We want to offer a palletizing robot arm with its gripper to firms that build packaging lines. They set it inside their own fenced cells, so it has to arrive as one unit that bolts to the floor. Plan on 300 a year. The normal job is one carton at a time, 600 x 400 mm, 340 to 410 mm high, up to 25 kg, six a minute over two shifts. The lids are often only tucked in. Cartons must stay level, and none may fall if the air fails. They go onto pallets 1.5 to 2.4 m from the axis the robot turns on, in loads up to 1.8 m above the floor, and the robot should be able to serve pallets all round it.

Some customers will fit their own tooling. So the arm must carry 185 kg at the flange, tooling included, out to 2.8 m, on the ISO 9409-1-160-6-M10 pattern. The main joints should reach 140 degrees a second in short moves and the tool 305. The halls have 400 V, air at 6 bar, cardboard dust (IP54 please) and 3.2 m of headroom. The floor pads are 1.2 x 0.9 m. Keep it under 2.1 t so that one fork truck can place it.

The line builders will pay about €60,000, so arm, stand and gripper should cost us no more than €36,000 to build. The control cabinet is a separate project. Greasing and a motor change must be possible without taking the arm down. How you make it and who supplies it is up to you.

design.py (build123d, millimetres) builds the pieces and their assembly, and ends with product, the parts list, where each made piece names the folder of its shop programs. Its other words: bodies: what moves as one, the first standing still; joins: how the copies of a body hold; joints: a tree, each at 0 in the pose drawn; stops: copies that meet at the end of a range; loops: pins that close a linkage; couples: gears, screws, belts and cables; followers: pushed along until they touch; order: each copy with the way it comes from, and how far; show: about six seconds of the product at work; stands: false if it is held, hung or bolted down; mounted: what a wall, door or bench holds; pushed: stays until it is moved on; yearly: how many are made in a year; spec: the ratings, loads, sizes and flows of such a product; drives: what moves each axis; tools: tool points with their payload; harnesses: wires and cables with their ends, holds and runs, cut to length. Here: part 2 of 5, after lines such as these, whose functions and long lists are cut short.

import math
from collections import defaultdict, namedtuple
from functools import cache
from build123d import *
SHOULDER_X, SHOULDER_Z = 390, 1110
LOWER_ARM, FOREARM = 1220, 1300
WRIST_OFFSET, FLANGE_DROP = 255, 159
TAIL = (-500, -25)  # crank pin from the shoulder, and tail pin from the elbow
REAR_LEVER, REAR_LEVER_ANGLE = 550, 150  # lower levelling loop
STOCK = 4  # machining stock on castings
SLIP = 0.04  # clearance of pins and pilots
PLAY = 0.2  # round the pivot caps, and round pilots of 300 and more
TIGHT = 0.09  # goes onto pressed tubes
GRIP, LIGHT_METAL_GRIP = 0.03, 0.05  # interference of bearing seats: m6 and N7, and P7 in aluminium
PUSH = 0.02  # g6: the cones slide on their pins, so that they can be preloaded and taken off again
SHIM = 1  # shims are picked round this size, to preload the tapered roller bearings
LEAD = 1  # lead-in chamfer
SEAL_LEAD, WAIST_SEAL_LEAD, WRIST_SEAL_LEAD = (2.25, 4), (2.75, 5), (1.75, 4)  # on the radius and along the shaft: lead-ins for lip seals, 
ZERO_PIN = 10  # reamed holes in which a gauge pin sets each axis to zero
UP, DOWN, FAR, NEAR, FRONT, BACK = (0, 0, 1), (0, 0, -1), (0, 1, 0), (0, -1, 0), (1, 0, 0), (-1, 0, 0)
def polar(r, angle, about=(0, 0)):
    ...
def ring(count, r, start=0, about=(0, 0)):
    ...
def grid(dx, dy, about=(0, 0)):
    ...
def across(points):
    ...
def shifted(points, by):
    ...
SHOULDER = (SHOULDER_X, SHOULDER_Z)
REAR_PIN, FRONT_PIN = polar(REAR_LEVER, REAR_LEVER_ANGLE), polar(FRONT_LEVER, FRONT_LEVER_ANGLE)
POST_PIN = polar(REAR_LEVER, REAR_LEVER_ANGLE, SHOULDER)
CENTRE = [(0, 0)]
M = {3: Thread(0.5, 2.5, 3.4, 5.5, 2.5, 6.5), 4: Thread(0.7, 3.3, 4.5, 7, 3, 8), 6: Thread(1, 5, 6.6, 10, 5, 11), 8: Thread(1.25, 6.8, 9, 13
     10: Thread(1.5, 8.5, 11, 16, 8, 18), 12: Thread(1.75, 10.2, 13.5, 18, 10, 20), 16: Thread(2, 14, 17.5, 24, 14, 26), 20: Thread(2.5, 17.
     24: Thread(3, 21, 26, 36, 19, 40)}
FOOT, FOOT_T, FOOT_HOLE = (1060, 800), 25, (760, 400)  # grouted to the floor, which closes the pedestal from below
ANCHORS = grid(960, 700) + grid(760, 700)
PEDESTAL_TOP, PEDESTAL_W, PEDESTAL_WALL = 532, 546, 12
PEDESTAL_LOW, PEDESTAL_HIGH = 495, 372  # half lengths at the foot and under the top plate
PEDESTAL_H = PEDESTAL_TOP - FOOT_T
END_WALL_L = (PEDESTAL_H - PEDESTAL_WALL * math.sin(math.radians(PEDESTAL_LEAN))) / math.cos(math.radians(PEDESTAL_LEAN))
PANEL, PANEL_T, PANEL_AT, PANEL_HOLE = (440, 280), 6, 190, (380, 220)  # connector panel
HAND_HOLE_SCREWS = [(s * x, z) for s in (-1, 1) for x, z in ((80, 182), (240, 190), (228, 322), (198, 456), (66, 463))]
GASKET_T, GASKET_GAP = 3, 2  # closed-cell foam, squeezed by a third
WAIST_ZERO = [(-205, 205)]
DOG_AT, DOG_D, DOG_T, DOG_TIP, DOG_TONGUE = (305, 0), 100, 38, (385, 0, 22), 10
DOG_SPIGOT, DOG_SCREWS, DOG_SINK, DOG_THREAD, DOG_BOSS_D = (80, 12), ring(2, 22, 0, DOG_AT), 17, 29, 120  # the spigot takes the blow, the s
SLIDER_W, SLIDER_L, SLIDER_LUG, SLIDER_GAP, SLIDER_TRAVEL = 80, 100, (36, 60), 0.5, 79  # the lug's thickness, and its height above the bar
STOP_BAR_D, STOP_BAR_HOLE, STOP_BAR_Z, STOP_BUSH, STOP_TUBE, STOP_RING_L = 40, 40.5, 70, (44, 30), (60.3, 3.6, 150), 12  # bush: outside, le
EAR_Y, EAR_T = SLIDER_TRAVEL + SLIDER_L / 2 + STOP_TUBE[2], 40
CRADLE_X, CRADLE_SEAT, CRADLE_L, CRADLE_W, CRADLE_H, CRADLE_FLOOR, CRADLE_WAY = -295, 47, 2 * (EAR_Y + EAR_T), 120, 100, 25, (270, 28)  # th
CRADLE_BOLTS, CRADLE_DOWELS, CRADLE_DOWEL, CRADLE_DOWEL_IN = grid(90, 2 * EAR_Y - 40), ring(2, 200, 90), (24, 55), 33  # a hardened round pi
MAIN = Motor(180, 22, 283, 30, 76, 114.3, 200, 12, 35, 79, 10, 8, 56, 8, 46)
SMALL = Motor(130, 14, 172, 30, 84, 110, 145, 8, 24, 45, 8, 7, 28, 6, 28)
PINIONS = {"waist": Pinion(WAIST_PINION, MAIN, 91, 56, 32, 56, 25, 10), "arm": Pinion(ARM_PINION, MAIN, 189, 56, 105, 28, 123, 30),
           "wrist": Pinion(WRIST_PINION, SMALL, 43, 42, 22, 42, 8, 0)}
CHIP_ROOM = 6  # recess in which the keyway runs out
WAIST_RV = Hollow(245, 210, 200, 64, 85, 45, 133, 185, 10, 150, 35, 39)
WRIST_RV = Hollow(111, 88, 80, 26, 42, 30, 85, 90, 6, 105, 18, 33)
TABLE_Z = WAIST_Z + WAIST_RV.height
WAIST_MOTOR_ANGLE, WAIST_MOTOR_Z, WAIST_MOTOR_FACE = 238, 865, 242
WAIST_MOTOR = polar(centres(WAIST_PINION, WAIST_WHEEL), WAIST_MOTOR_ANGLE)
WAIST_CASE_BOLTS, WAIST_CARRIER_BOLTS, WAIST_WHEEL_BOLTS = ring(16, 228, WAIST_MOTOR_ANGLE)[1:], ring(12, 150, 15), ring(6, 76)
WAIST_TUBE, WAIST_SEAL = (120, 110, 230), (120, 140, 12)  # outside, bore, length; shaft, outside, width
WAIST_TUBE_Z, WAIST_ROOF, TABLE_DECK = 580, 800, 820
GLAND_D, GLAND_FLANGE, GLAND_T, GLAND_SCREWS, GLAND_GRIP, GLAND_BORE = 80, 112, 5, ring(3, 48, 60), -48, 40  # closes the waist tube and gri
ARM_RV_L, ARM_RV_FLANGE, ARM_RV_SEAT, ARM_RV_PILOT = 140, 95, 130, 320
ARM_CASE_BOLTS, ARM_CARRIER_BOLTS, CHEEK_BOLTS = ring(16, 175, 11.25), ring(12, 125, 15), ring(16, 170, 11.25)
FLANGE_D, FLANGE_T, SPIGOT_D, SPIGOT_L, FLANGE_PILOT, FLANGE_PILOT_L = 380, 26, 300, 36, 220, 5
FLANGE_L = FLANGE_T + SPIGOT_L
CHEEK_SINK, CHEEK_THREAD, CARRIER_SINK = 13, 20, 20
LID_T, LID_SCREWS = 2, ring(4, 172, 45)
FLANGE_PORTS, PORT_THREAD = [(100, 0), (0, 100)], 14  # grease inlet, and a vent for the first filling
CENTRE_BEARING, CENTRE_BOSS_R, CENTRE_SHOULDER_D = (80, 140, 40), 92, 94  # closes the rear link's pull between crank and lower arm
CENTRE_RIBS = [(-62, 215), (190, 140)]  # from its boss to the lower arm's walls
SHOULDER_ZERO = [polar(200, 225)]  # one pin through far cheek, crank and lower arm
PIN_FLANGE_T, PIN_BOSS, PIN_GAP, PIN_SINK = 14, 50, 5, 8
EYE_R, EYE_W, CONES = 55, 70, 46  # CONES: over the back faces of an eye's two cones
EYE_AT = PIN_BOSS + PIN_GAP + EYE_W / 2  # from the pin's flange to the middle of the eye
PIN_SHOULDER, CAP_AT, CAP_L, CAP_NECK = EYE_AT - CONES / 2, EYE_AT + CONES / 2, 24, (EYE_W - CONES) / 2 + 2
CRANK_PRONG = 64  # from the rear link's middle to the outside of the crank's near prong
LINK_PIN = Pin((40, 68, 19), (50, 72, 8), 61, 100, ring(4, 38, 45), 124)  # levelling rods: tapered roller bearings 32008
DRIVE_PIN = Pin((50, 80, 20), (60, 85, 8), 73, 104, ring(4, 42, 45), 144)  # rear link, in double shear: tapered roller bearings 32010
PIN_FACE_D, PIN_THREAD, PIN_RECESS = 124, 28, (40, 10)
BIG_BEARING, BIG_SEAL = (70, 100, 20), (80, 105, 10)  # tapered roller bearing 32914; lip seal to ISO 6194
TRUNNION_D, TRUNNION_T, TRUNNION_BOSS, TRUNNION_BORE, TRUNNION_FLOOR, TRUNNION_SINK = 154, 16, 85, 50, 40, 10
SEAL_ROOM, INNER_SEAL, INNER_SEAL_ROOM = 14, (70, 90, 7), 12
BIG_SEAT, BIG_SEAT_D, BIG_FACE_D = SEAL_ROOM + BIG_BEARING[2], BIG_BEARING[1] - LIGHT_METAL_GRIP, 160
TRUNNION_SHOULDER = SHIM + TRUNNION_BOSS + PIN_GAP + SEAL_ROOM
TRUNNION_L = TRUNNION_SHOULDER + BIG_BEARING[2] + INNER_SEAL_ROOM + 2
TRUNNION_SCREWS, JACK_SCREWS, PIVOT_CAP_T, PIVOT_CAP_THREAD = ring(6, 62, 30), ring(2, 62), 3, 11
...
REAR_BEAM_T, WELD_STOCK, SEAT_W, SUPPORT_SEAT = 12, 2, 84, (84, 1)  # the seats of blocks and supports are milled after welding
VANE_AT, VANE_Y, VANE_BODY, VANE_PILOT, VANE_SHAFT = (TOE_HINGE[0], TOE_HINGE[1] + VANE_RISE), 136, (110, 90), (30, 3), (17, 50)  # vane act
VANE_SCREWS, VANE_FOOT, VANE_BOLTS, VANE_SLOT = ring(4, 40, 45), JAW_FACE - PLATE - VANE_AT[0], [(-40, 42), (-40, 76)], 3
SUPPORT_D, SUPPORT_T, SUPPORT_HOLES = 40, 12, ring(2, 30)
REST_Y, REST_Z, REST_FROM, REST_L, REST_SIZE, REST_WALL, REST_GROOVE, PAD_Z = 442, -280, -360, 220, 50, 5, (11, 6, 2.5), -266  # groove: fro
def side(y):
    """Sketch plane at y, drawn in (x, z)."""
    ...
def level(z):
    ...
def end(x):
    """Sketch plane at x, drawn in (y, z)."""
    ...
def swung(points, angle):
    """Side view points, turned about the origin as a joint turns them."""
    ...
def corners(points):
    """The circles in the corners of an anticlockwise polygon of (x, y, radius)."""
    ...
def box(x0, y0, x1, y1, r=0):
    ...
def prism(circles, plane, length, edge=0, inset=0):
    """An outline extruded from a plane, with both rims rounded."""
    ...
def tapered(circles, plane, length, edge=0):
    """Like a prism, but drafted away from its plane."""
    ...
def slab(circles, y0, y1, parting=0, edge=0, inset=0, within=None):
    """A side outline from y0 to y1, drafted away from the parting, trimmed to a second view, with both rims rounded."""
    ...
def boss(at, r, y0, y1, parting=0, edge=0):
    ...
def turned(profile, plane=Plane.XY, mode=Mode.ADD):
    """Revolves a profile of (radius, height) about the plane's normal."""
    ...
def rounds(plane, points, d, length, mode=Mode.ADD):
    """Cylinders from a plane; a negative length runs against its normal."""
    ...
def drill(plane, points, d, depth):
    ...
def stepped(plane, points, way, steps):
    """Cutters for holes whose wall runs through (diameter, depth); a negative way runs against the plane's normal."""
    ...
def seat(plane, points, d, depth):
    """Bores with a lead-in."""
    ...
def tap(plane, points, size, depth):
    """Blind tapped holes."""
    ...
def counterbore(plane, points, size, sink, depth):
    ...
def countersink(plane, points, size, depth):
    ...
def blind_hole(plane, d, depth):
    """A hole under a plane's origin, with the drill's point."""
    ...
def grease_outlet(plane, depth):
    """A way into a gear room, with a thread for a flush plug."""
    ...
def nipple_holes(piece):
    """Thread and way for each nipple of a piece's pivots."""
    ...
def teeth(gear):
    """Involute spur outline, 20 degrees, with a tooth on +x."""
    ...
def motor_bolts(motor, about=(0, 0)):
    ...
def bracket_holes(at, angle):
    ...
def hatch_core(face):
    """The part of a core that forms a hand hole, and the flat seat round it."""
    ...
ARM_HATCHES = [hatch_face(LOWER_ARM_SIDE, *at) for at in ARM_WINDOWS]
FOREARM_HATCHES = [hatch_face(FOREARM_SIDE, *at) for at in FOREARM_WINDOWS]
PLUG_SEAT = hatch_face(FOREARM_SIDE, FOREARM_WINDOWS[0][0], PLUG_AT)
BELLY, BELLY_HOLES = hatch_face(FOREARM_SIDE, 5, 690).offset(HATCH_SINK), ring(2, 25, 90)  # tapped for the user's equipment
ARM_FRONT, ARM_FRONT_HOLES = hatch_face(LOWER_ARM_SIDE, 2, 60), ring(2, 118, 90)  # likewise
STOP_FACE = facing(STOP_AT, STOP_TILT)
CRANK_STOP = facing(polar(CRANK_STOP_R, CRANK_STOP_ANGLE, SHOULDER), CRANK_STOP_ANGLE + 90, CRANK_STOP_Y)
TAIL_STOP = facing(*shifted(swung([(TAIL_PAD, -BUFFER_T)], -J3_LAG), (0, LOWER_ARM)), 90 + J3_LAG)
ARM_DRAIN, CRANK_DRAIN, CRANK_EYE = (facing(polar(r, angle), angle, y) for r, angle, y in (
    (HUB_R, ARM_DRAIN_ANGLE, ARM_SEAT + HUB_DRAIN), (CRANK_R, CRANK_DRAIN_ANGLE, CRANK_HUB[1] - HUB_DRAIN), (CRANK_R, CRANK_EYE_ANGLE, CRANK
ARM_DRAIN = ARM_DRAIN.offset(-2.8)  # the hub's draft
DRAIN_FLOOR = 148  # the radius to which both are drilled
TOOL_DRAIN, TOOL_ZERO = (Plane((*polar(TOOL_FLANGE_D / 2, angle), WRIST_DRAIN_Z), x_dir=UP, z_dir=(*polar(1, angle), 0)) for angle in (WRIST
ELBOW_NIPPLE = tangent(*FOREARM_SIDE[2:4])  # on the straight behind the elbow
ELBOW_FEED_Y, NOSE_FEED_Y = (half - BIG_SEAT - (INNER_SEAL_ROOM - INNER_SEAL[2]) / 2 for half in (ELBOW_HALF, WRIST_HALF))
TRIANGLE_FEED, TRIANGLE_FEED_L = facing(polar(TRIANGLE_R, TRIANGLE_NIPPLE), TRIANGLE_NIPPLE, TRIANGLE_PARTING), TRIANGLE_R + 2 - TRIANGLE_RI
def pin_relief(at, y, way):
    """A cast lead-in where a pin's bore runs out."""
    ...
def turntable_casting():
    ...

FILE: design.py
def make_turntable():
    with BuildPart() as table:
        add(turntable_casting())
        split(bisect_by=level(TABLE_Z))
        split(bisect_by=side(NEAR_CHEEK[0]), keep=Keep.BOTTOM)
        seat(level(TABLE_Z), CENTRE, 2 * WAIST_RV.pilot, WAIST_RV.pilot_h + 1)
        seat(level(WAIST_ROOF), CENTRE, WAIST_SEAL[1], WAIST_SEAL[2])
        drill(level(TABLE_Z), CENTRE, GLAND_D, 100)
        tap(level(TABLE_Z), WAIST_CASE_BOLTS, 12, 23)
        seat(level(TABLE_Z), [DOG_AT], DOG_SPIGOT[0], DOG_SPIGOT[1] + 1)
        tap(level(TABLE_Z + DOG_SPIGOT[1] + 1), DOG_SCREWS, 16, DOG_THREAD)
        drill(level(WAIST_MOTOR_Z), [WAIST_MOTOR], WAIST_MOTOR_FACE, STOCK)
        seat(level(WAIST_MOTOR_Z), [WAIST_MOTOR], MAIN.pilot, -8)
        drill(level(WAIST_MOTOR_Z), motor_bolts(MAIN, WAIST_MOTOR), MAIN.screw, -26)
        drill(level(TABLE_DECK), CENTRE, GLAND_FLANGE + 10, STOCK)
        drill(level(TABLE_DECK), GLAND_SCREWS, 6, WAIST_ROOF - TABLE_DECK)
        drill(level(DISC_TOP), WAIST_ZERO, ZERO_PIN, DISC_UNDER - DISC_TOP)
        drill(side(FAR_SEAT), shifted(SHOULDER_ZERO, SHOULDER), ZERO_PIN, FAR_SEAT - CHEEK_INSIDE[1])
        drill(level(DISC_TOP), [DISC_EYE], 16, DISC_UNDER - DISC_TOP)
        for x, y in TIE_POSTS.values():
            drill(end(x - 10), [(y, TIE_POST_TOP - TIE_POST_EYE)], TIE_POST_EYE, 20)
        for y, r in CHEEK_EYES:
            tap(level(SHOULDER_Z + r), [(SHOULDER_X, y)], 16, -EYE_THREAD)
        drill(level(TABLE_Z), GUARD_SCREWS[1:-1], 6, DISC_TOP - TABLE_Z)
        tap(level(DISC_UNDER), GUARD_SCREWS[::5], 6, BRACKET_THREAD)
        drill(side(WAIST_NIPPLE_Y), [WAIST_NIPPLE], 10, -30)
        drill(side(NEAR_SEAT), [SHOULDER], 2 * RECESS_R, 30)
        add([prism([(*p, RIM_NOTCH[0] / 2) for p in ends], side(NEAR_CHEEK[0]), -RIM_NOTCH[1]) for ends in RIM_NOTCHES], mode=Mode.SUBTRACT)
        drill(side(FAR_SEAT), [SHOULDER], 2 * FAR_CHEEK_R + 4, FAR_SEAT - STAND_Y)
        for y, depth in ((NEAR_SEAT, -37), (FAR_SEAT, 37)):
            seat(side(y), [SHOULDER], SPIGOT_D, depth)
            tap(side(y), shifted(CHEEK_BOLTS, SHOULDER), 12, math.copysign(CHEEK_THREAD, depth))
        drill(side(FAR_FRAME[0]), [VISE_LUG], VISE_LUG_CUT, -35)
        pin_seat(POST_PIN, POST_BOSS, 1)
        drill(side(300), TOOLING["turntable"], TOOLING_D, 60)
        drill(side(FAR_SEAT), [POST_BRACKET], BRACKET_FACE, -STOCK)
        tap(side(FAR_SEAT), bracket_holes(POST_BRACKET, POST_BRACKET_ANGLE), 6, BRACKET_THREAD)
        tap(STOP_FACE, [(y, 0) for y in STOP_YS], 10, -BUFFER_THREAD)
        tap(CRANK_STOP, CENTRE, 10, -BUFFER_THREAD)
        tap(level(CROSS_WALL_TOP), WALL_BUFFERS, 10, -BUFFER_THREAD)
    return table.part


def pin_seat(at, y, way, pin=LINK_PIN, screws=True, face=(PIN_FACE_D, STOCK)):
    """Face, bore and screw holes for a pin whose flange lies at y and whose shank points along way."""
    drill(side(y), [at], face[0], way * face[1])
    seat(side(y), [at], pin.seal[0], -way * PIN_BOSS)
    if screws:
        tap(side(y), shifted(pin.screws, at), 8, -way * 22)


def trunnion_seats(at, half):
    """Faces, bores and screw holes for the two trunnions of a fork."""
    for way in (-1, 1):
        drill(side(way * half), [at], TRUNNION_D + 16, -way * STOCK)
        seat(side(way * half), [at], BIG_SEAL[0], way * TRUNNION_BOSS)
        tap(side(way * half), shifted(TRUNNION_SCREWS, at), 10, way * 24)


def bearing_seat(plane, at, seal, d, depth):
    """A bearing's seat behind a wider one, on whose shoulder the seal stops."""
    wide, step = seal[1], seal[2] + LEAD
    add(stepped(plane, [at], depth, [(wide + 2 * LEAD, 0), (wide, LEAD), (wide, step), (d + 2 * LEAD, step), (d, step + LEAD), (d, abs(depth))]), mode=Mode.SUBTRACT)


def eye_bore(at, plane=side(0), pin=LINK_PIN):
    """Seats for two bearings and two seals, with a rib between them."""
    for way in (-1, 1):
        drill(plane.offset(way * EYE_W / 2), [at], 2 * EYE_R + 10, way * STOCK)
        bearing_seat(plane.offset(way * EYE_W / 2), at, pin.seal, pin.bearing[1] - GRIP, -way * ((EYE_W - CONES) / 2 + pin.bearing[2]))
    drill(plane.offset(-EYE_W / 2), [at], pin.rib_d, EYE_W)


def reducer_seat(y, way):
    """Pilot and bolt circle for the case of an arm reducer; the metal lies along way from y."""
    seat(side(y), CENTRE, ARM_RV_PILOT, -way * 12)
    tap(side(y), ARM_CASE_BOLTS, 12, -way * 24)


def tail_stop_pad():
    return prism(box(-54, -28, 54, 28, 10), TAIL_STOP, -34, 3)


@cache
def lower_arm_skin():
    with BuildPart() as arm:
        add(slab(LOWER_ARM_SIDE, -200, 200, edge=14, within=prism(corners(LOWER_ARM_FRONT), end(-300), 600)))
        add(boss((0, 0), HUB_R, *HUB, edge=3))
        add(boss((0, LOWER_ARM), TRUNNION_D / 2 + 6, -ELBOW_FORK - STOCK, ELBOW_FORK + STOCK))
        add(slab(corners([(150, 30, 10), (249, 163, 10), (150, 243, 10)]), -128, 4, edge=4))  # stop lug
        add(slab(corners([(-20, 280, 10), (-20, 385, 10), (-68, 352, 12), (-68, 310, 10)]), -126, 4, edge=4))  # zeroing pad
        add(slab(box(-14, 284, 22, 328, 7), -141, -125, -125, 2))  # pad for the zero mark
        add(slab(box(170, 868, ARM_BUFFER_X, 948, 8), -78, 78, edge=3))
        add(tail_stop_pad())  # seat of the tail's buffers
        x, z = CROSS_WALL - SHOULDER_X, CROSS_WALL_TOP + BUFFER_T - SHOULDER_Z
        lug, eye = (swung(shape, OVERRUN - J2_RANGE[0]) for shape in ([(x - 28, z, 8), (-70, z, 8), (-200, -40, 8), (x - 28, z + 32, 12)], [(-205, -148, 26)]))
        add(slab(corners(lug), *REAR_LUG, edge=4) - slab(eye, -200, 0, -200))  # rear stop lug
    return arm.part


@cache
def lower_arm_cores():
    with BuildPart() as room:
        add(slab(LOWER_ARM_SIDE, -200, 200, edge=4, inset=ARM_WALL, within=prism(corners(LOWER_ARM_FRONT), end(-300), 600, inset=ARM_WALL)))
        split(bisect_by=level(CROTCH - 14), keep=Keep.BOTTOM)
        add(boss((0, 0), HUB_R, -200, ARM_SEAT + 40, edge=5), mode=Mode.SUBTRACT)
        add(boss((0, 0), 150, ARM_SEAT + 29, 0, edge=8))
        add(slab(box(-130, CROTCH, 280, 1380, 30), -RIB_GAP, RIB_GAP, edge=RIB_ROOT_R))
        add([slab(corners(pocket), -FORK_GAP, FORK_GAP, edge=10) for pocket in PRONG_POCKETS])
        add(slab(box(20, 900, 140, 1050, 20), -60, 60, edge=15))
        for way in (-1, 1):
            add(prism([(0, LOWER_ARM, 72)], side(way * (ELBOW_HALF + PIN_GAP)), -way * 100, 4), mode=Mode.SUBTRACT)
        add(boss((0, LOWER_ARM), BIG_SEAL[0] / 2 - 2, -230, 230))
        add(slab(corners([(0, -20, 30), (-215, -270, 20), (270, -270, 20)]), ARM_SEAT + 42, 100, edge=8))
        add(slab(box(*LINK_ROOM), -38, 38, edge=10))  # lets the rear link in at full reach
        add(boss((0, 0), CENTRE_BOSS_R, STUB[0] - 14, HUB[1], edge=4), mode=Mode.SUBTRACT)
        add([slab([(0, 0, 12), (*at, 12)], STUB[0] - 6, HUB[1], edge=5) for at in CENTRE_RIBS], mode=Mode.SUBTRACT)
        add([boss((0, 0), CENTRE_BEARING[1] / 2 - STOCK, STUB[0] + STOCK, 100), boss((0, 0), CENTRE_BEARING[1] / 2 - 8, 0, 90)])
        add(tail_stop_pad(), mode=Mode.SUBTRACT)
        add(prism(box(-58, -32, 58, 32, 10), TAIL_STOP, 30))
        for face in ARM_HATCHES:
            hatch_core(face)
    return room.part, boss((0, 0), 194, HUB[0] - 50, ARM_SEAT - STOCK, edge=3) + boss((0, 0), ARM_RV_PILOT / 2 - STOCK, HUB[0], ARM_SEAT + 16, edge=3)


def make_lower_arm():
    with BuildPart() as arm:
        add(lower_arm_skin())
        add(lower_arm_cores(), mode=Mode.SUBTRACT)
        seat(side(HUB[1]), CENTRE, CENTRE_BEARING[1] + SLIP, HUB[1] - STUB[0] + 1)
        drill(side(HUB[1]), SHOULDER_ZERO, ZERO_PIN, 20)
        grease_outlet(ARM_DRAIN, HUB_R - DRAIN_FLOOR)
        tap(TAIL_STOP, TAIL_BUFFERS, 10, -BUFFER_THREAD)
        drill(side(ARM_SEAT), CENTRE, ARM_SEAT_D, STOCK + 1)
        reducer_seat(ARM_SEAT, 1)
        drill(side(300), TOOLING["lower arm"], TOOLING_D, 600)
        trunnion_seats((0, LOWER_ARM), ELBOW_FORK)
        drill(end(ARM_BUFFER_X), ARM_BUFFERS, 10, -30)
        drill(ARM_FRONT, ARM_FRONT_HOLES, 12, -ARM_WALL - 3)
        for face in ARM_HATCHES:
            drill(face, HATCH_SCREWS, 4, -ARM_WALL)
    return arm.part


FOREARM_PAD, FOREARM_PAD_Y = box(-60, 92, 130, 250, 14), 104


@cache
def forearm_skin():
    with BuildPart() as arm:
        add(slab(FOREARM_SIDE, -110, 110, edge=14, within=prism(corners(FOREARM_TOP), level(-200), 600)))
        add(slab(FOREARM_PAD, -FOREARM_PAD_Y, FOREARM_PAD_Y, edge=4))  # equipment pads
        add(slab(box(TAIL_PAD - 25, 0, TAIL_PAD + 25, 22, 5), -45, 45, edge=3))  # pad under the tail
        add([boss(at, FOREARM_LUG_R, 0, ELBOW_HALF + STOCK, edge=2) for at in TOOLING["forearm"]])
        add(boss((0, 0), 78, -ELBOW_HALF - STOCK, ELBOW_HALF + STOCK))
        add(boss((FOREARM, 0), 62, -WRIST_HALF - STOCK, WRIST_HALF + STOCK))
        add(boss(TAIL, 56, -EYE_AT - STOCK, EYE_AT + STOCK))
    return arm.part


@cache
def forearm_cores():
    with BuildPart() as room:
        add(slab(FOREARM_SIDE, -110, 110, edge=6, inset=FOREARM_WALL, within=prism(corners(FOREARM_TOP), level(-200), 600, inset=FOREARM_WALL)))
        split(bisect_by=end(-345))
        add(slab(FOREARM_PAD, FOREARM_WALL - FOREARM_PAD_Y, FOREARM_PAD_Y - FOREARM_WALL, edge=3, inset=7))
        for x, half in ((0, ELBOW_HALF), (FOREARM, WRIST_HALF)):
            for way in (-1, 1):
                add(prism([(x, 0, 70)], side(way * (half - BIG_SEAT - INNER_SEAL_ROOM - 3)), -way * 65, 4), mode=Mode.SUBTRACT)
            add(boss((x, 0), INNER_SEAL[1] / 2 - STOCK, -half - 40, half + 40))
        rib = [(*polar(r, ELBOW_NIPPLE), 9) for r in (60, 108)]
        add([slab(rib, *sorted((way * (ELBOW_FEED_Y - 9), way * ELBOW_HALF)), way * ELBOW_HALF, 3) for way in (-1, 1)], mode=Mode.SUBTRACT)  # ribs for the grease ways
        for face in FOREARM_HATCHES:
            hatch_core(face)
        add(slab(box(FOREARM - 150, -52, FOREARM + 130, 130, 20), -22, 22, edge=8))  # the cables leave through the nose
        add(prism(box(-20, -40, 20, 40, 8), PLUG_SEAT.offset(-PLUG_PAD), PLUG_PAD, 2), mode=Mode.SUBTRACT)
        drill(side(110), TIE_BARS, TIE_BAR_D, 220)
        add([prism(box(x, z - 5, x + 45, z + 5, 3), side(10), 20) for x, z in TIE_BARS], mode=Mode.SUBTRACT)
    with BuildPart() as fork:
        add(slab(corners([(-620, -150, 20), (-362, -150, 20), (-362, 70, 40), (-620, 110, 20)]), -62, 62, edge=4))
        for way in (-1, 1):
            add(prism([(*TAIL, 54)], side(way * (EYE_AT - PIN_BOSS)), -way * 60, 4), mode=Mode.SUBTRACT)
        add(boss(TAIL, DRIVE_PIN.seal[0] / 2 - 3, -130, 130))
    return room.part, fork.part


def make_forearm():
    with BuildPart() as arm:
        add(forearm_skin())
        add(forearm_cores(), mode=Mode.SUBTRACT)
        for way in (-1, 1):
            for x, half in ((0, ELBOW_HALF), (FOREARM, WRIST_HALF)):
                drill(side(way * half), [(x, 0)], BIG_FACE_D, -way * STOCK)
                bearing_seat(side(way * half), (x, 0), BIG_SEAL, BIG_SEAT_D, way * BIG_SEAT)
                seat(side(way * (half - BIG_SEAT)), [(x, 0)], INNER_SEAL[1], way * INNER_SEAL_ROOM)
            pin_seat(TAIL, way * EYE_AT, -way, DRIVE_PIN, way > 0)
        drill(side(ELBOW_HALF), TOOLING["forearm"], 2 * FOREARM_LUG_R + 4, -STOCK)
        drill(side(ELBOW_HALF), TOOLING["forearm"], TOOLING_D, ELBOW_HALF)
        drill(side(ELBOW_HALF), TOOLING["forearm"], *LUG_SEAT)
        for x, z in TOOLING["forearm"]:
            blind_hole(Plane((x, ELBOW_HALF, z), z_dir=FAR), *LUG_SINK)
        for face in FOREARM_HATCHES:
            drill(face, HATCH_SCREWS, 4, -FOREARM_WALL)
        countersink(PLUG_SEAT.offset(PLUG_HEADS), PLUG_SCREWS, 6, -PLUG_PAD - 3)
        drill(BELLY, BELLY_HOLES, 8, -FOREARM_WALL - 2)
        nipple_holes("Forearm")
    return arm.part


def crank_core():
    return slab(corners(CRANK_POCKET), 28, 160, CRANK_PARTING, 10)


@cache
def crank_casting():  # a fork round the rear link
    lug = [(CRANK_R - 20, BUFFER_T, 5), (CRANK_STOP_R + 22, BUFFER_T, 5), (CRANK_STOP_R + 16, 50, 12), (CRANK_R - 40, 110, 5)]
    with BuildPart() as crank:
        add(slab(CRANK_SIDE, -80, 120, CRANK_PARTING, 5, within=prism(corners(CRANK_TOP), level(-250), 500)))
        add(boss((0, 0), ARM_SEAT_D / 2 + 4, CRANK_PARTING, CRANK_HUB[1] + STOCK, CRANK_PARTING, 3))
        add(boss((0, 0), CENTRE_SHOULDER_D / 2, STUB[0] - STOCK, CRANK_PARTING, CRANK_PARTING, 2))
        add(boss(TAIL, 54, -CRANK_PRONG - STOCK, 0, edge=2))
        add(slab(corners(swung(lug, -CRANK_STOP_ANGLE - J3_RANGE[1] - OVERRUN)), CRANK_PARTING, CRANK_BACK, CRANK_PARTING))  # stop lug
        add(prism(corners(CRANK_SLOT), side(EYE_AT - PIN_BOSS), 2 * (EYE_AT - PIN_BOSS), 5), mode=Mode.SUBTRACT)
        add(crank_core(), mode=Mode.SUBTRACT)
        add(boss((0, 0), ARM_RV_PILOT / 2 - STOCK, CRANK_HUB[1] - 16, 140, 140, 3), mode=Mode.SUBTRACT)
    return crank.part


def make_crank():
    r = (CENTRE_BEARING[0] + GRIP) / 2
    with BuildPart() as crank:
        add(crank_casting())
        split(bisect_by=side(CRANK_HUB[1]))
        reducer_seat(CRANK_HUB[1], -1)
        turned([(0, 0), (r + 12, 0), (r + 12, STUB[1]), (r, STUB[1]), (r, STUB[0] + LEAD), (r - LEAD, STUB[0]), (0, STUB[0])], Plane((0, 0, 0), z_dir=FAR), Mode.SUBTRACT)
        drill(side(300), TOOLING["crank"], TOOLING_D, 600)
        drill(side(300), SHOULDER_ZERO, ZERO_PIN, 300)
        pin_seat(TAIL, EYE_AT, -1, DRIVE_PIN)
        pin_seat(TAIL, -CRANK_PRONG, 1, DRIVE_PIN, False)
        grease_outlet(CRANK_DRAIN, CRANK_R - DRAIN_FLOOR)
        tap(CRANK_EYE, CENTRE, 12, -22)
    return crank.part


def pockets(circles, web, middle=0):
    """A drafted pocket in each flank, which leaves a web."""
    add([slab(circles, middle + web / 2, middle + 70, middle + 70, 6), slab(circles, middle - 70, middle - web / 2, middle - 70, 6)], mode=Mode.SUBTRACT)


def cast_eyes(points, pin=LINK_PIN):
    """Eye bosses with their stock, and a cast hole that draws to both sides."""
    half, r = EYE_W / 2 + STOCK, pin.rib_d / 2 - STOCK
    for at in points:
        add(boss(at, pin.bearing[1] / 2 + 15, -half, half))
        turned([(0, -half), (r + 3, -half), (r, 0), (r + 3, half), (0, half)], Plane((at[0], 0, at[1]), z_dir=FAR), Mode.SUBTRACT)


@cache
def rear_link_casting():
    low = [(-108, 588, 14), (-207, 588, 14), (-207, 250, 180), (-92, 72, 14), (-28, 112, 14), (-108, 250, 215)]
    with BuildPart() as link:
        add(slab(REAR_LINK_SIDE, -32, 32, edge=6))
        pockets(corners(low), 20)
        pockets(corners([(x, LOWER_ARM - z, r) for x, z, r in reversed(low)]), 20)
        cast_eyes([(0, 0), (0, LOWER_ARM)], DRIVE_PIN)
    return link.part


def make_rear_link():
    with BuildPart() as link:
        add(rear_link_casting())
        eye_bore((0, 0), pin=DRIVE_PIN)
        eye_bore((0, LOWER_ARM), pin=DRIVE_PIN)
        drill(side(300), TOOLING["rear link"], TOOLING_D, 600)
        nipple_holes("Rear link")
    return link.part

@cache
def upper_rod_casting():
    neck, flare = 30, 80
    with BuildPart() as rod:
        waists = [(x, way * (neck + flare), -flare) for x, way in ((90, -1), (FOREARM - 90, -1), (FOREARM - 90, 1), (90, 1))]
        add(slab([(0, 0, EYE_R + 1), *waists[:2], (FOREARM, 0, EYE_R + 1), *waists[2:]], -22, 22, edge=4))
        pockets(box(110, -19, FOREARM - 110, 19, 15), 12)
        cast_eyes([(0, 0), (FOREARM, 0)])
    return rod.part


def make_upper_rod():
    with BuildPart() as rod:
        add(upper_rod_casting())
        eye_bore((0, 0))
        eye_bore((FOREARM, 0))
        drill(side(300), TOOLING["upper rod"], TOOLING_D, 600)
        nipple_holes("Upper rod")
    return rod.part


@cache
def triangle_casting():
    mid, (y0, y1) = TRIANGLE_PARTING, TRIANGLE_HUB
    with BuildPart() as triangle:
        add(slab([(0, 0, TRIANGLE_R), (*FRONT_PIN, 70), (-10, 330, -150), (*REAR_PIN, 68)], mid - 28, mid + 31, mid, 7))
        add(boss((0, 0), TRIANGLE_HUB_R, y0 - STOCK, y1 + STOCK, mid, 3))
        add(boss(FRONT_PIN, 58, FRONT_BOSS - PIN_BOSS, mid, mid, 3))
        add(boss(REAR_PIN, 58, mid, POST_BOSS + PIN_BOSS, mid, 3))
        add(boss(FRONT_PIN, 85, FRONT_BOSS + STOCK, 320, 320, 5), mode=Mode.SUBTRACT)
        add(boss(REAR_PIN, 85, 180, POST_BOSS - STOCK, 180, 5), mode=Mode.SUBTRACT)
        add([slab(FRONT_POCKET, mid - 17, 320, 320, 8), slab(REAR_POCKET, 180, mid + 19, 180, 8)], mode=Mode.SUBTRACT)
        pin_relief(FRONT_PIN, FRONT_BOSS - PIN_BOSS, 1)
        pin_relief(REAR_PIN, POST_BOSS + PIN_BOSS, -1)
        add(boss(TRIANGLE_BRACKET, 32, mid + 20, y1 + STOCK, mid, 3))
        turned([(0, -50), (46, -50), (43, 0), (46, 50), (0, 50)], side(mid), Mode.SUBTRACT)
    return triangle.part


def make_triangle():
    with BuildPart() as triangle:
        add(triangle_casting())
        for y, way in zip(TRIANGLE_HUB, (-1, 1)):
            drill(side(y), CENTRE, 2 * TRIANGLE_HUB_R + 4, -way * STOCK)
            bearing_seat(side(y), (0, 0), BIG_SEAL, BIG_SEAT_D, way * BIG_SEAT)
        drill(side(TRIANGLE_HUB[1]), CENTRE, TRIANGLE_RIB_D, 80)
        drill(TRIANGLE_FEED, CENTRE, M[10].core, -TRIANGLE_FEED_L)
        drill(TRIANGLE_FEED, CENTRE, 10, -PORT_THREAD)
        pin_seat(FRONT_PIN, FRONT_BOSS, -1)
        pin_seat(REAR_PIN, POST_BOSS, 1)
        drill(side(300), TOOLING["triangle"], TOOLING_D, 600)
        drill(side(TRIANGLE_HUB[1]), [TRIANGLE_BRACKET], BRACKET_FACE, -STOCK)
        tap(side(TRIANGLE_HUB[1]), bracket_holes(TRIANGLE_BRACKET, REAR_LEVER_ANGLE), 6, BRACKET_THREAD)
    return triangle.part


@cache
def wrist_casting():
    under, gap = WRIST_SEAT + 3, WRIST_HALF + PIN_GAP
    with BuildPart() as wrist:
        add(slab([(0, 0, 44), (385, under + 22, 21), (*FRONT_PIN, 62), (250, 395, -200)], 80, 120, 100, 5))  # lever frame
        split(bisect_by=level(FRONT_PIN[1] + 58), keep=Keep.BOTTOM)  # a flat to stand on for machining
        for window in ([(135, 12, 12), (318, 12, 18), (318, 135, 18)], [(385, -12, 5), (398, -12, 5), (476, 106, 6), (438, 127, 6), (464, 172, 10), (385, 172, 14)]):
            add([slab(corners(window), y0, y1, mouth) for y0, y1, mouth in ((78, 100, 78), (100, 122, 122))], mode=Mode.SUBTRACT)
        add(slab(box(316, -20, 380, 226, 10), 72, 112, 100, 4))  # post
        add(boss(WRIST_NIPPLE, 17, WRIST_NIPPLE_Y, WRIST_MOTOR[1] - 50, edge=2))
        brace = Plane((385, 0, -25), x_dir=FAR, z_dir=(0.87, 0, -0.5))
        add(prism(corners([(-38, -12, 8), (-8, -12, 8), (62, 156, 8), (100, 156, 6), (100, 256, 6), (78, 256, 6)]), brace.offset(-21), 16, 5))
        add(boss(FRONT_PIN, 54, LEVER_BOSS - STOCK, LEVER_BOSS + PIN_BOSS, 100, 2))
        add(boss(FRONT_PIN, LEVER_RIM[0] / 2 + 5, LEVER_BOSS - LEVER_RIM[1], 90, 100, 2) - boss(FRONT_PIN, LEVER_RIM[0] / 2 - 2, 50, LEVER_BOSS - STOCK, 50))  # rim round the pin's flange
        add(tapered(corners([(100, -150, 12), (300, -150, 30), (402, -35, 30), (402, 116, 12), (240, 128, 60), (100, 116, 12)]), level(under), 28, 5))  # deck
        add(tapered([(*J4, 117)], level(WRIST_SEAT - STOCK), WRIST_DECK - WRIST_SEAT + 2 * STOCK, 3))
        add(tapered(shifted(box(-68, -68, 68, 68, 24), WRIST_MOTOR), level(WRIST_MOTOR_Z - 28), 28 + STOCK, 3))
        add(tapered([(*WRIST_MOTOR, 66)], level(under - 1), WRIST_MOTOR_Z - under))
        add(prism([(*WRIST_MOTOR, 64)], level(under - 24), 40, 8) - prism([(*J4, WRIST_FACE_D / 2 + 2)], level(under - 30), 60))  # belly of the gear housing
        add(prism([(0, 0, 11)], Plane((*WRIST_MOTOR, under - 4), z_dir=(1, -1, 0)), 76, 3))
        for y0, y1, inner, outer, keel in ((-154, -102, -WRIST_FORK - STOCK, -WRIST_HALF - PIN_GAP, (190, under - 12, 17)), (79, 131, WRIST_HALF + PIN_GAP, WRIST_FORK + STOCK, (115, under - 61, -60))):
            add(slab([(0, 0, 70), keel, (215, under + 16, 17), (165, 88, -100)], y0, y1, edge=6))
            add(boss((0, 0), TRUNNION_D / 2 + 3, inner, outer, (y0 + y1) / 2, 3))
        add(tapered(box(*YOKE), level(under), YOKE_TOP - under, 4) - prism(NOSE_ROOM, side(gap), 2 * gap, YOKE_ROOT_R))
        add(slab(corners(FORK_POCKET), -170, -140, -170, 4), mode=Mode.SUBTRACT)
        drill(side(200), CENTRE, BIG_SEAL[0] - 2 * STOCK, 400)
        add(tapered([(*J4, WRIST_RV.pilot - STOCK)], level(WRIST_ROOF - STOCK - 52), 52, 4), mode=Mode.SUBTRACT)
        add(tapered([(*WRIST_MOTOR, SMALL.pilot / 2 - STOCK + 1)], level(WRIST_SEAT + 80), -66, 4), mode=Mode.SUBTRACT)
        drill(level(WRIST_SEAT + 14), [(WRIST_OFFSET, STOCK - WRIST_RV.pilot)], 36, WRIST_ROOF - WRIST_SEAT - 20)
        drill(level(WRIST_SEAT), [J4], WRIST_TUBE[0], 100)
        drill(level(WRIST_SEAT - STOCK), [J4], WRIST_FACE_D + 2, -40)
    return wrist.part


def make_wrist_housing():
    with BuildPart() as wrist:
        add(wrist_casting())
        drill(level(WRIST_SEAT), [J4], WRIST_FACE_D, -STOCK)
        seat(level(WRIST_SEAT), [J4], 2 * WRIST_RV.pilot, WRIST_ROOF - WRIST_SEAT)
        seat(level(WRIST_ROOF), [J4], WRIST_SEAL[1], WRIST_SEAL[2])
        drill(level(WRIST_ROOF), [J4], WRIST_TUBE[0] + 8, 30)
        tap(level(WRIST_SEAT), shifted(WRIST_CASE_BOLTS, J4), 8, 20)
        drill(level(WRIST_MOTOR_Z), [WRIST_MOTOR], WRIST_MOTOR_FACE, STOCK)
        seat(level(WRIST_MOTOR_Z), [WRIST_MOTOR], SMALL.pilot, WRIST_SEAT + 9 - WRIST_MOTOR_Z)
        tap(level(WRIST_MOTOR_Z), motor_bolts(SMALL, WRIST_MOTOR), SMALL.screw, -18)
        drill(level(WRIST_DECK), [WRIST_PAD], WRIST_PAD_D, STOCK)
        drill(level(WRIST_DECK), [J4], UNION_FACE_D, STOCK)
        tap(level(WRIST_DECK), shifted(UNION_SCREWS, J4), 4, -10)
        tap(level(WRIST_DECK), WRIST_BRACKET, 6, -11)
        drill(level(YOKE_TOP), WRIST_ZERO, ZERO_PIN, -70)
        drill(side(WRIST_NIPPLE_Y), [WRIST_NIPPLE], 10, -25)
        drill(level(YOKE_TOP), TOOLING["wrist"], TOOLING_D, -70)
        drill(side(121), TOOLING["lever"], TOOLING_D, 42)
        trunnion_seats((0, 0), WRIST_FORK)
        pin_seat(FRONT_PIN, LEVER_BOSS, 1, face=LEVER_RIM)
    return wrist.part


# ================================================================ turned and milled pieces
@cache
def motor_flange_casting():
    outer, spigot, bore = FLANGE_D / 2 + 1, SPIGOT_D / 2 + STOCK, MAIN.pilot / 2 - STOCK
    with BuildPart() as flange:
        turned([(bore, -FLANGE_L - STOCK), (outer + 2, -FLANGE_L - STOCK), (outer + 1, STOCK - SPIGOT_L), (spigot + 4, STOCK - SPIGOT_L), (spigot + 1, STOCK + 3 - SPIGOT_L), (spigot, STOCK),
                (FLANGE_PILOT / 2 + 6, STOCK), (FLANGE_PILOT / 2 + 3, FLANGE_PILOT_L + STOCK), (bore + 2, FLANGE_PILOT_L + STOCK)])
    return flange.part


def make_motor_flange():
    outer, spigot, pilot = FLANGE_D / 2, (SPIGOT_D - PLAY) / 2, (FLANGE_PILOT - SLIP) / 2
    with BuildPart() as flange:
        turned([(0, -FLANGE_L), (outer - LEAD, -FLANGE_L), (outer, LEAD - FLANGE_L), (outer, -SPIGOT_L), (spigot, -SPIGOT_L), (spigot, -LEAD), (spigot - LEAD, 0),
                (pilot, 0), (pilot, FLANGE_PILOT_L - LEAD), (pilot - LEAD, FLANGE_PILOT_L), (0, FLANGE_PILOT_L)])
        face = level(-FLANGE_L)
        seat(face, CENTRE, MAIN.pilot, 80)
        counterbore(face, CHEEK_BOLTS, 12, CHEEK_SINK, FLANGE_T)
        counterbore(face, ARM_CARRIER_BOLTS, 16, CARRIER_SINK, FLANGE_L)
        tap(face, motor_bolts(MAIN), MAIN.screw, 23)
        tap(face, LID_SCREWS, 4, 10)
        drill(face, FLANGE_PORTS, M[10].core, 80)
        drill(face, FLANGE_PORTS, 10, PORT_THREAD)
    return flange.part


def make_pin(p):
    big, small, rim, (rise, run) = (p.seal[0] - SLIP) / 2, (p.bearing[0] - PUSH) / 2, p.flange / 2, SEAL_LEAD
    with BuildPart() as pin:
        turned([(0, -PIN_FLANGE_T), (rim - 2, -PIN_FLANGE_T), (rim, 2 - PIN_FLANGE_T), (rim, 0), (big, 0), (big, PIN_SHOULDER - run), (big - rise, PIN_SHOULDER),
                (small, PIN_SHOULDER), (small, p.length - LEAD), (small - LEAD, p.length), (0, p.length)])
        drill(level(-PIN_FLANGE_T), CENTRE, *PIN_RECESS)
        tap(level(p.length), CENTRE, 12, -PIN_THREAD)
        counterbore(level(-PIN_FLANGE_T), p.screws, 8, PIN_SINK, PIN_FLANGE_T)
    return pin.part


def cap_recess(p):
    return p.length + SHIM - CAP_AT


def pin_end(p, length, rim):
    """Goes over the pin's end, is drawn down on the shim, and so preloads the bearings."""
    bore, neck, (rise, run) = (p.bearing[0] + PUSH) / 2, (p.seal[0] - SLIP) / 2, SEAL_LEAD
    brim = [(neck, CAP_NECK), (rim, CAP_NECK), (rim, length - 2), (rim - 2, length)] if rim else [(neck, length - LEAD), (neck - LEAD, length)]
    with BuildPart() as cap:
        turned([(0, cap_recess(p)), (bore, cap_recess(p)), (bore, 0.5), (bore + 0.5, 0), (neck - rise, 0), (neck, run), *brim, (0, length)])
        with Locations((0, 0, length)):
            CounterSinkHole(M[12].clear / 2, 1.12 * 12, counter_sink_angle=90)
    return cap.part


def make_pin_cap():
    return pin_end(LINK_PIN, CAP_L, LINK_PIN.flange / 2)


def make_pin_sleeve(length):  # carries the pin's end in the near prong
    return pin_end(DRIVE_PIN, length, 0)


def trunnion(bore, outside, cap_thread=0):
    big, small, rim, (rise, run) = (BIG_SEAL[0] - SLIP) / 2, (BIG_BEARING[0] - PUSH) / 2, TRUNNION_D / 2, SEAL_LEAD
    with BuildPart() as shaft:
        turned([*outside, (rim - 2, -TRUNNION_T), (rim, 2 - TRUNNION_T), (rim, 0), (big, 0), (big, TRUNNION_SHOULDER - run), (big - rise, TRUNNION_SHOULDER),
                (small, TRUNNION_SHOULDER), (small, TRUNNION_L - run), (small - rise, TRUNNION_L), (0, TRUNNION_L)])
        seat(level(TRUNNION_L), CENTRE, TRUNNION_BORE, -bore)
        counterbore(level(-TRUNNION_T), TRUNNION_SCREWS, 10, TRUNNION_SINK, TRUNNION_T)
        drill(Plane.XY, JACK_SCREWS, 10, -TRUNNION_T)
        if cap_thread:
            tap(level(-TRUNNION_T), CENTRE, 4, cap_thread)
        else:
            seat(level(TRUNNION_L - bore), CENTRE, TRUNNION_BORE, bore)
    return shaft.part


def make_trunnion():
    return trunnion(TRUNNION_L - TRUNNION_FLOOR, [(0, -TRUNNION_T)], PIVOT_CAP_THREAD)


def make_pivot_cap():
    bore, rim, face = (TRUNNION_D + PLAY) / 2, TRUNNION_D / 2 + PIVOT_CAP_T, -TRUNNION_T - PIVOT_CAP_T
    with BuildPart() as cap:
        turned([(0, -TRUNNION_T), (bore, -TRUNNION_T), (bore, -LEAD), (bore + LEAD, 0), (rim, 0), (rim, face + 2), (rim - 2, face), (0, face)])
        with Locations(Plane((0, 0, face), z_dir=DOWN)):
            CounterSinkHole(M[4].clear / 2, 1.12 * 4, counter_sink_angle=90)
    return cap.part


SHAFT_SHOULDER, SHAFT_THREAD = TRIANGLE_HUB[0] + SEAL_ROOM - ELBOW_FORK - SHIM, TRIANGLE_HUB[1] - 6 - ELBOW_FORK - SHIM
SHAFT_END = SHAFT_THREAD + 22


def make_elbow_shaft():  # a hollow trunnion that also carries the triangle
    big, small, thread, (rise, run) = (BIG_SEAL[0] - SLIP) / 2, (BIG_BEARING[0] - PUSH) / 2, NUT_D / 2, SEAL_LEAD
    return trunnion(TRUNNION_L + SHAFT_END, [(0, -SHAFT_END), (thread - 1.5, -SHAFT_END), (thread, 1.5 - SHAFT_END), (thread, -SHAFT_THREAD), (small - LEAD, -SHAFT_THREAD), (small, LEAD - SHAFT_THREAD),
                                             (small, -SHAFT_SHOULDER), (big - rise, -SHAFT_SHOULDER), (big, run - SHAFT_SHOULDER), (big, -TRUNNION_T)])


def bush(outer, bore, length, lead):
    """A sleeve whose upper end goes into a lip seal."""
    a, b, (rise, run) = bore / 2, outer / 2, lead
    with BuildPart() as part:
        turned([(a, 0.5), (a + 0.5, 0), (b - LEAD, 0), (b, LEAD), (b, length - run), (b - rise, length), (a + 0.5, length), (a, length - 0.5)])
    return part.part


SPACER = (BIG_SEAL[0] - SLIP, BIG_BEARING[0] + 0.1, SPACER_T)


def make_seal_spacer():
    return bush(*SPACER, SEAL_LEAD)


def make_cable_tube(sizes, lead):  # hardened and ground where the seal runs
    return bush(sizes[0] + TIGHT, *sizes[1:], lead)


def make_wrist_cable_tube():
    d, _, length = WRIST_TUBE
    with BuildPart() as tube:
        add(make_cable_tube(WRIST_TUBE, WRIST_SEAL_LEAD))
        add(prism(box(-d, -UNION_LUG[0] / 2, d, UNION_LUG[0] / 2), level(length), -UNION_LUG[1]), mode=Mode.SUBTRACT)
    return tube.part


def keyway_depth(motor):
    return motor.shaft / 2 + 3.3  # DIN 6885


def make_pinion(kind):
    p = PINIONS[kind]
    bore, screw = p.motor.shaft / 2, M[p.motor.end_screw]
    with BuildPart() as pinion:
        extrude(teeth(p.gear), p.gear.width, dir=UP)
        rounds(level(p.gear.width), CENTRE, p.neck, p.length - p.gear.width)
        rounds(level(p.hub_from), CENTRE, p.hub, p.length - p.hub_from)
        seat(level(p.length), CENTRE, 2 * bore, p.floor - p.length)
        drill(level(p.floor), CENTRE, 2 * bore + 8, CHIP_ROOM)
        add(prism(box(0, -p.motor.key / 2, keyway_depth(p.motor), p.motor.key / 2), level(p.floor + 1), p.length), mode=Mode.SUBTRACT)
        drill(Plane.XY, CENTRE, screw.clear, p.floor)
        if p.sink:
            drill(Plane.XY, CENTRE, screw.sink, p.sink)
    return pinion.part


def make_centre_gear(gear, rv, bolts, size):
    with BuildPart() as wheel:
        extrude(teeth(gear), gear.width, dir=UP)
        seat(Plane.XY, CENTRE, 2 * rv.bore + 4, gear.width)
        counterbore(level(gear.width), bolts, size, size + 1, -gear.width)
    return wheel.part


ROD_TUBE, ROD_NECK = (60, 40, 6), 80  # rectangular hollow section to EN 10219
ROD_EYE = [(0, 0, EYE_R), (ROD_NECK - 6, -34, 6), (ROD_NECK - 6, 34, 6)]


def make_rod_eye():
    with BuildPart() as eye:
        add(prism(ROD_EYE, level(-EYE_W / 2), EYE_W))
        eye_bore((0, 0), Plane.XY)
        nipple_holes("Rod eye")
    return eye.part


def hollow_section(w, h, wall, length):
    add(prism(box(-w / 2, -h / 2, w / 2, h / 2, 2 * wall), Plane.XY, length))
    add(prism(box(-w / 2, -h / 2, w / 2, h / 2, 2 * wall), Plane.XY, length, inset=wall), mode=Mode.SUBTRACT)


ROD_BRACKETS = (335 - ROD_NECK, 835 - ROD_NECK)
ROD_HOLES = [(x, z) for z in ROD_BRACKETS for _, x in BRACKET_HOLES]


def make_rod_tube():
    with BuildPart() as tube:
        hollow_section(*ROD_TUBE, LOWER_ARM - 2 * ROD_NECK)
        drill(side(ROD_TUBE[1] / 2), ROD_HOLES, 6, ROD_TUBE[2])
    return tube.part


DOG = [(*DOG_AT, DOG_D / 2), DOG_TIP]


def make_waist_dog():  # its round head meets the slider squarely at any angle
    r, high = (DOG_SPIGOT[0] - SLIP) / 2, DOG_SPIGOT[1]
    with BuildPart() as dog:
        turned([(0, -DOG_T), (DOG_D / 2, -DOG_T), (DOG_D / 2, 0), (r, 0), (r, high - LEAD), (r - LEAD, high), (0, high)], Plane((*DOG_AT, 0)))
        add(prism(DOG, level(-DOG_T), DOG_TONGUE))
        counterbore(level(-DOG_T), DOG_SCREWS, 16, DOG_SINK, DOG_T + high)
    return dog.part


def cradle_outline(stock=0):
    way, top = CRADLE_WAY[0] / 2, CRADLE_WAY[1] + stock
    return corners(mirrored([(CRADLE_L / 2, -stock, 0), (CRADLE_L / 2, CRADLE_H, 5), (EAR_Y, CRADLE_H, 3), (EAR_Y, CRADLE_FLOOR, 5), (way, CRADLE_FLOOR, 2), (way, top, 0)]))


STOP_BAR_SCREWS = ring(2, EAR_Y + EAR_T / 2, 0, (0, STOP_BAR_Z))


def make_stop_cradle():  # drawn as it is cut from the plate
    with BuildPart() as cradle:
        add(prism(cradle_outline(), level(-CRADLE_W / 2), CRADLE_W))
        drill(end(-CRADLE_L / 2), [(STOP_BAR_Z, 0)], STOP_BAR_HOLE, CRADLE_L)
        for points, d in ((CRADLE_BOLTS, M[16].clear), (CRADLE_DOWELS, CRADLE_DOWEL[0])):
            drill(side(CRADLE_FLOOR), [(y, x) for x, y in points], d, CRADLE_FLOOR)
        drill(Plane.XY, STOP_BAR_SCREWS, M[12].clear, -CRADLE_W / 2)
    return cradle.part


def make_stop_bar():
    with BuildPart() as bar:
        Cylinder(STOP_BAR_D / 2, CRADLE_L)
        chamfer(bar.edges().filter_by(GeomType.CIRCLE), LEAD)
        drill(end(-STOP_BAR_D / 2), [(0, z) for z, _ in STOP_BAR_SCREWS], 12, STOP_BAR_D)
    return bar.part


SLIDER_FOOT, SLIDER_TOP = CRADLE_WAY[1] + SLIDER_GAP - STOP_BAR_Z, CRADLE_H - STOP_BAR_Z


def slider_outline(stock=0):
    half, lug = SLIDER_L / 2 + stock, SLIDER_LUG[0] / 2
    return corners(mirrored([(half, SLIDER_FOOT - stock, 0), (half, SLIDER_TOP, 0), (lug, SLIDER_TOP, 4), (lug, SLIDER_LUG[1], 4)]))


def make_stop_slider():  # drawn as it is cut from the plate; its flat foot keeps it upright
    with BuildPart() as slider:
        add(prism(slider_outline(), level(-SLIDER_W / 2), SLIDER_W))
        for way in (-1, 1):
            seat(end(way * SLIDER_L / 2), CENTRE, STOP_BUSH[0], -way * SLIDER_L)
    return slider.part


TRIGGER_D, TRIGGERS = 10, [Plane((*polar(STOP_TUBE[0] / 2, angle), 25), z_dir=(*polar(1, angle), 0)) for angle in range(45, 360, 90)]


def make_stop_tube():  # four holes start the first fold
    d, wall, length = STOP_TUBE
    with BuildPart() as tube:
        add(make_ring(d, d - 2 * wall, length))
        for plane in TRIGGERS:
            drill(plane, CENTRE, TRIGGER_D, -2 * wall)
    return tube.part


def make_tool_flange():
    rim, pilot, tube = TOOL_FLANGE_D / 2, (TOOL_SPIGOT - SLIP) / 2, WRIST_TUBE[0]
    with BuildPart() as flange:
        turned([(0, 0), (rim - LEAD, 0), (rim, LEAD), (rim, TOOL_FLANGE_T - LEAD), (rim - LEAD, TOOL_FLANGE_T), (pilot, TOOL_FLANGE_T), (pilot, TOOL_FLANGE_T + 3), (pilot - LEAD, TOOL_FLANGE_T + 4), (0, TOOL_FLANGE_T + 4)])
        seat(Plane.XY, CENTRE, TOOL_PILOT, 8)
        seat(level(TOOL_FLANGE_T + 4), CENTRE, tube, -WRIST_TUBE_IN - 4)
        drill(Plane.XY, CENTRE, WRIST_TUBE[1], TOOL_FLANGE_T)
        counterbore(Plane.XY, WRIST_CARRIER_BOLTS, 10, TOOL_SINK, TOOL_FLANGE_T)
        drill(Plane.XY, TOOL_BOLTS + TOOL_DOWEL, 10, TOOL_FLANGE_T)
        drill(level(TOOL_FLANGE_T), CARRIER_DOWEL, 10, -TOOL_FLANGE_T)
        drill(level(WRIST_DRAIN_Z), WRIST_DRAIN, WRIST_DRAIN_D, TOOL_FLANGE_T)
        grease_outlet(TOOL_DRAIN, TOOL_DRAIN_L)
        blind_hole(TOOL_ZERO, ZERO_PIN, 20)
    return flange.part


def make_mount_flange():  # mates with ISO 9409-1-160-6-M10
    rim, pilot = TOOL_FLANGE_D / 2, (TOOL_PILOT - 2 * SLIP) / 2
    with BuildPart() as flange:
        turned([(30, -MOUNT_T), (rim - LEAD, -MOUNT_T), (rim, LEAD - MOUNT_T), (rim, -LEAD), (rim - LEAD, 0), (pilot, 0), (pilot, 5), (pilot - LEAD, 6), (30, 6)])
        drill(Plane.XY, TOOL_BOLTS, M[10].clear, -MOUNT_T)
        drill(Plane.XY, TOOL_DOWEL, 10, -MOUNT_T)
    return flange.part


MOUNT_L, MOUNT_WINDOW = -MOUNT_T - DECK_Z, (TRUNNION_BORE, 34)


def make_mount_tube():
    with BuildPart() as tube:
        rounds(Plane.XY, CENTRE, MOUNT_TUBE[0], MOUNT_L)
        drill(Plane.XY, CENTRE, MOUNT_TUBE[0] - 2 * MOUNT_TUBE[1], MOUNT_L)
        drill(end(0), [(0, MOUNT_WINDOW[1])], MOUNT_WINDOW[0], -100)
    return tube.part


def make_guide_shaft():
    with BuildPart() as shaft:
        rounds(Plane.XY, CENTRE, GUIDE_D, GUIDE_END - FRAME_BACK)
        chamfer(shaft.edges().filter_by(GeomType.CIRCLE), LEAD)
        tap(level(GUIDE_END - FRAME_BACK), CENTRE, 8, -GUIDE_THREAD)
    return shaft.part


SUPPORT_X, SUPPORT_EYE = FRAME_FRONT - SUPPORT_SEAT[1], Plane((0, -SUPPORT_D / 2, 32), x_dir=UP, z_dir=NEAR)
SUPPORT_L, SUPPORT_FLANGE = GUIDE_END + 6 - SUPPORT_X, [circle for at in SUPPORT_HOLES for circle in ((*at, 10), (0, 0, 23))]


def make_shaft_support():
    with BuildPart() as support:
        add(prism(SUPPORT_FLANGE, Plane.XY, SUPPORT_T))
        rounds(Plane.XY, CENTRE, SUPPORT_D, SUPPORT_L)
        seat(Plane.XY, CENTRE, GUIDE_D + SLIP, SUPPORT_L - 6)
        drill(Plane.XY, CENTRE, M[8].clear, SUPPORT_L)
        drill(Plane.XY, SUPPORT_HOLES, M[6].clear, SUPPORT_T)
        drill(SUPPORT_EYE, CENTRE, 6, -10)
    return support.part


def rest_section():
    """The corners of the grooved extrusion, and those of its hollow."""
    half, (at, width, depth) = REST_SIZE / 2, REST_GROOVE
    flank = [(half, -half)] + [(half - sunk, y + s * width / 2) for y in (-at, at) for s, sunk in ((-1, 0), (-1, depth), (1, depth), (1, 0))]
    return [(x * c - y * s, x * s + y * c) for c, s in ((1, 0), (0, 1), (-1, 0), (0, -1)) for x, y in flank], grid(*[REST_SIZE - 2 * REST_WALL] * 2)


def make_rest_bar():
    with BuildPart() as bar:
        with BuildSketch():
            for points, mode in zip(rest_section(), (Mode.ADD, Mode.SUBTRACT)):
                Polygon(*points, align=None, mode=mode)
        extrude(amount=REST_L)
    return bar.part


# ================================================================ pieces cut from plate and sheet
# outline, thickness, windows (outlines), cut holes {diameter: points}, tapped holes {size: points}, reamed holes {diameter: points}, fine threads {size: pitch}
Plate = namedtuple("Plate", "outline t windows holes tapped reamed fine", defaults=((), {}, {}, {}, {}))


def mirrored(points):
    return points + [(-x, y, r) for x, y, r in reversed(points)]


BOARD_T, STANDOFF_L = 1.6, 12
ENCODER_BOARD, ENCODER_BOARD_HOLES, ENCODER_BOARD_AT = (130, 70), grid(118, 58), (95, 50)
CELL, CELL_AT, CELL_HOLDER, CELL_CAP, CELL_SCREWS = (14.5, 50.5), (155, -60), (20, 46), (24, 14), ring(2, 19, 90)  # the cell is changed from outside, under a screw cap
IO_BOARD, IO_BOARD_HOLES, IO_BOARD_AT = (80, 70), grid(70, 60), (-185, 0)
POWER_SOCKET, SIGNAL_SOCKET, TOOL_SOCKET, AIR_INLET, EARTH_STUD = (-95, 50), (95, -60), (-20, -60), (-80, -60), (-160, -60)  # on the panel
FRAME_STUD = (-190, 185)  # inside the rear wall, from the panel's middle
POWER_SCREWS, SOCKET_DEPTH = grid(130, 32), 11  # bulkhead housing 24 B
Shell = namedtuple("Shell", "flange screws thread rear")
SIGNAL_SHELL, TOOL_SHELL = Shell(38.1, grid(29.4, 29.4), 31.8, 28.6), Shell(34.9, grid(27, 27), 28.6, 25.4)  # MS3102 sizes 20 and 18: neither plug fits the other's socket
BOX, BOX_WALL, BOX_H, COVER_T, COVER_SCREWS = 120, 4, 58, 3, grid(94, 94)  # sealed box for the gripper's board
BOX_SOCKET, BOX_GLANDS, PILLAR_L = [(17, 38)], [(x, 38) for x in (36, -12, 12, -36)], BOX_H + GASKET_GAP
BAR_TIE, BAR_TOP, BAR_X, BAR_THREADS = 170, 225, -150, (-140, 90)  # the bar in the pedestal to which the trunk is tied
SHELF_X, SHELF_L = -50, 145  # the clamp's shelf ends short of the trunk's free loop
TRUNK_CLAMP, TRUNK_BORE, TRUNK_SCREWS, TRUNK_GAP = (30, 71, 29), 40, ring(2, 26, 90), 0.8  # DIN 3015-1, group 5; the size is one half's
TRUNK_AT = (SHELF_X, BAR_TIE, BAR_TOP + TRUNK_CLAMP[1] / 2)
TRAY, TRAY_T, TRAY_Z, TRAY_BARS = (30, 445, 255), 6, 50, (70, 250)  # the J1 loop slides and rolls on it: from, to, half width
TRAY_MIDDLE, TRAY_SCREWS = (TRAY[0] + TRAY[1]) / 2, [(x, y) for x in TRAY_BARS for y in BAR_THREADS]
TRAY_RAIL, RAIL_THREADS = (310, 40, 12), (-120, 120)  # three rails keep the loop off the walls
TRAY_RAILS = [((TRAY_MIDDLE, s * (TRAY[2] - 10)), 0) for s in (-1, 1)] + [((TRAY[1] - 10, 0), 90)]
TRAY_RAIL_SCREWS = [polar(x, angle, at) for at, angle in TRAY_RAILS for x in RAIL_THREADS]
VALVE_AT, VALVE_SCREWS = (120, 20), [(-12, -20), (12, 20)]
POST_AT, POST_H, POST_T, POST_SCREWS, REGULATOR_SCREWS = (148, -415), 168, 6, [(-10, 30), (10, 30)], [(-14, 70), (14, 70)]
RIB_WINDOWS = [[(-201, -255, 2), (-160, -315, 2), (-160, -255, 2)], [(-203, -380, 2), (-160, -380, 2), (-203, -330, 2)], [(-201, -418, 2), (-160, -468, 2), (-160, -418, 2)],
               [(-201, -540, 2), (-160, -540, 2), (-201, -490, 2)], [(-201, -580, 2), (-160, -632, 2), (-160, -580, 2)]]
DECK_TIES = [(-90, 0), (0, -228), (0, 228), (25, -100), (-110, 312), (-205, 312), (25, 100)]  # pairs of slots for cable ties
DECK_PORTS = [(-110, 110), (160, -95)]  # for hoses and leads
RIB_HOLES = [(-206, -244), (-189, -244), (-172, -244), (-212, -424), (-162, -560)]
HAND_HOLE, HAND_HATCH = corners(mirrored([(235, 195, 50), (195, 450, 60)])), corners(mirrored([(264, 170, 30), (216, 475, 30)]))
PANEL_OUTLINE, PANEL_WINDOW = (box(-w / 2, -h / 2, w / 2, h / 2, r) for (w, h), r in ((PANEL, 8), (PANEL_HOLE, 15)))
COVER_OUTLINE = box(-BOX / 2 - 2, -BOX / 2 - 2, BOX / 2 + 2, BOX / 2 + 2, 10)
BLOCKS = across([(x, GUIDE_Y) for x in BLOCK_XS])
BLOCK_SCREWS = [p for at in BLOCKS for p in shifted(BLOCK_BOLTS, at)]
CARRIAGE_HALF = [(JAW_FACE - 42, 46, 10), (JAW_FACE + PLATE, 46, 4), (JAW_FACE + PLATE, GUIDE_Y - 60, 10), (BLOCK_XS[1] + 37, GUIDE_Y - 38, 6), (BLOCK_XS[1] + 37, GUIDE_Y + 38, 6),
                 (JAW_FACE + PLATE, RIB_YS[3] - PLATE / 2, 0), (LUG_X - DECK_T - 6, RIB_YS[3] - PLATE / 2, 0)]

JAW_BOLTS = shifted(VANE_BOLTS, (VANE_Y, VANE_AT[1]))
PLATES = {
    "Foot plate": Plate(box(-FOOT[0] / 2, -FOOT[1] / 2, FOOT[0] / 2, FOOT[1] / 2, 30), FOOT_T, [box(-FOOT_HOLE[0] / 2, -FOOT_HOLE[1] / 2, FOOT_HOLE[0] / 2, FOOT_HOLE[1] / 2, 60)], {26: ANCHORS}),
    "Side wall": Plate(corners(mirrored([(PEDESTAL_LOW, 0, 0), (PEDESTAL_HIGH, PEDESTAL_H, 0)])), PEDESTAL_WALL, [HAND_HOLE], tapped={6: HAND_HOLE_SCREWS}),
    "Front wall": Plate(box(PEDESTAL_WALL - PEDESTAL_W / 2, 0, PEDESTAL_W / 2 - PEDESTAL_WALL, END_WALL_L), PEDESTAL_WALL),
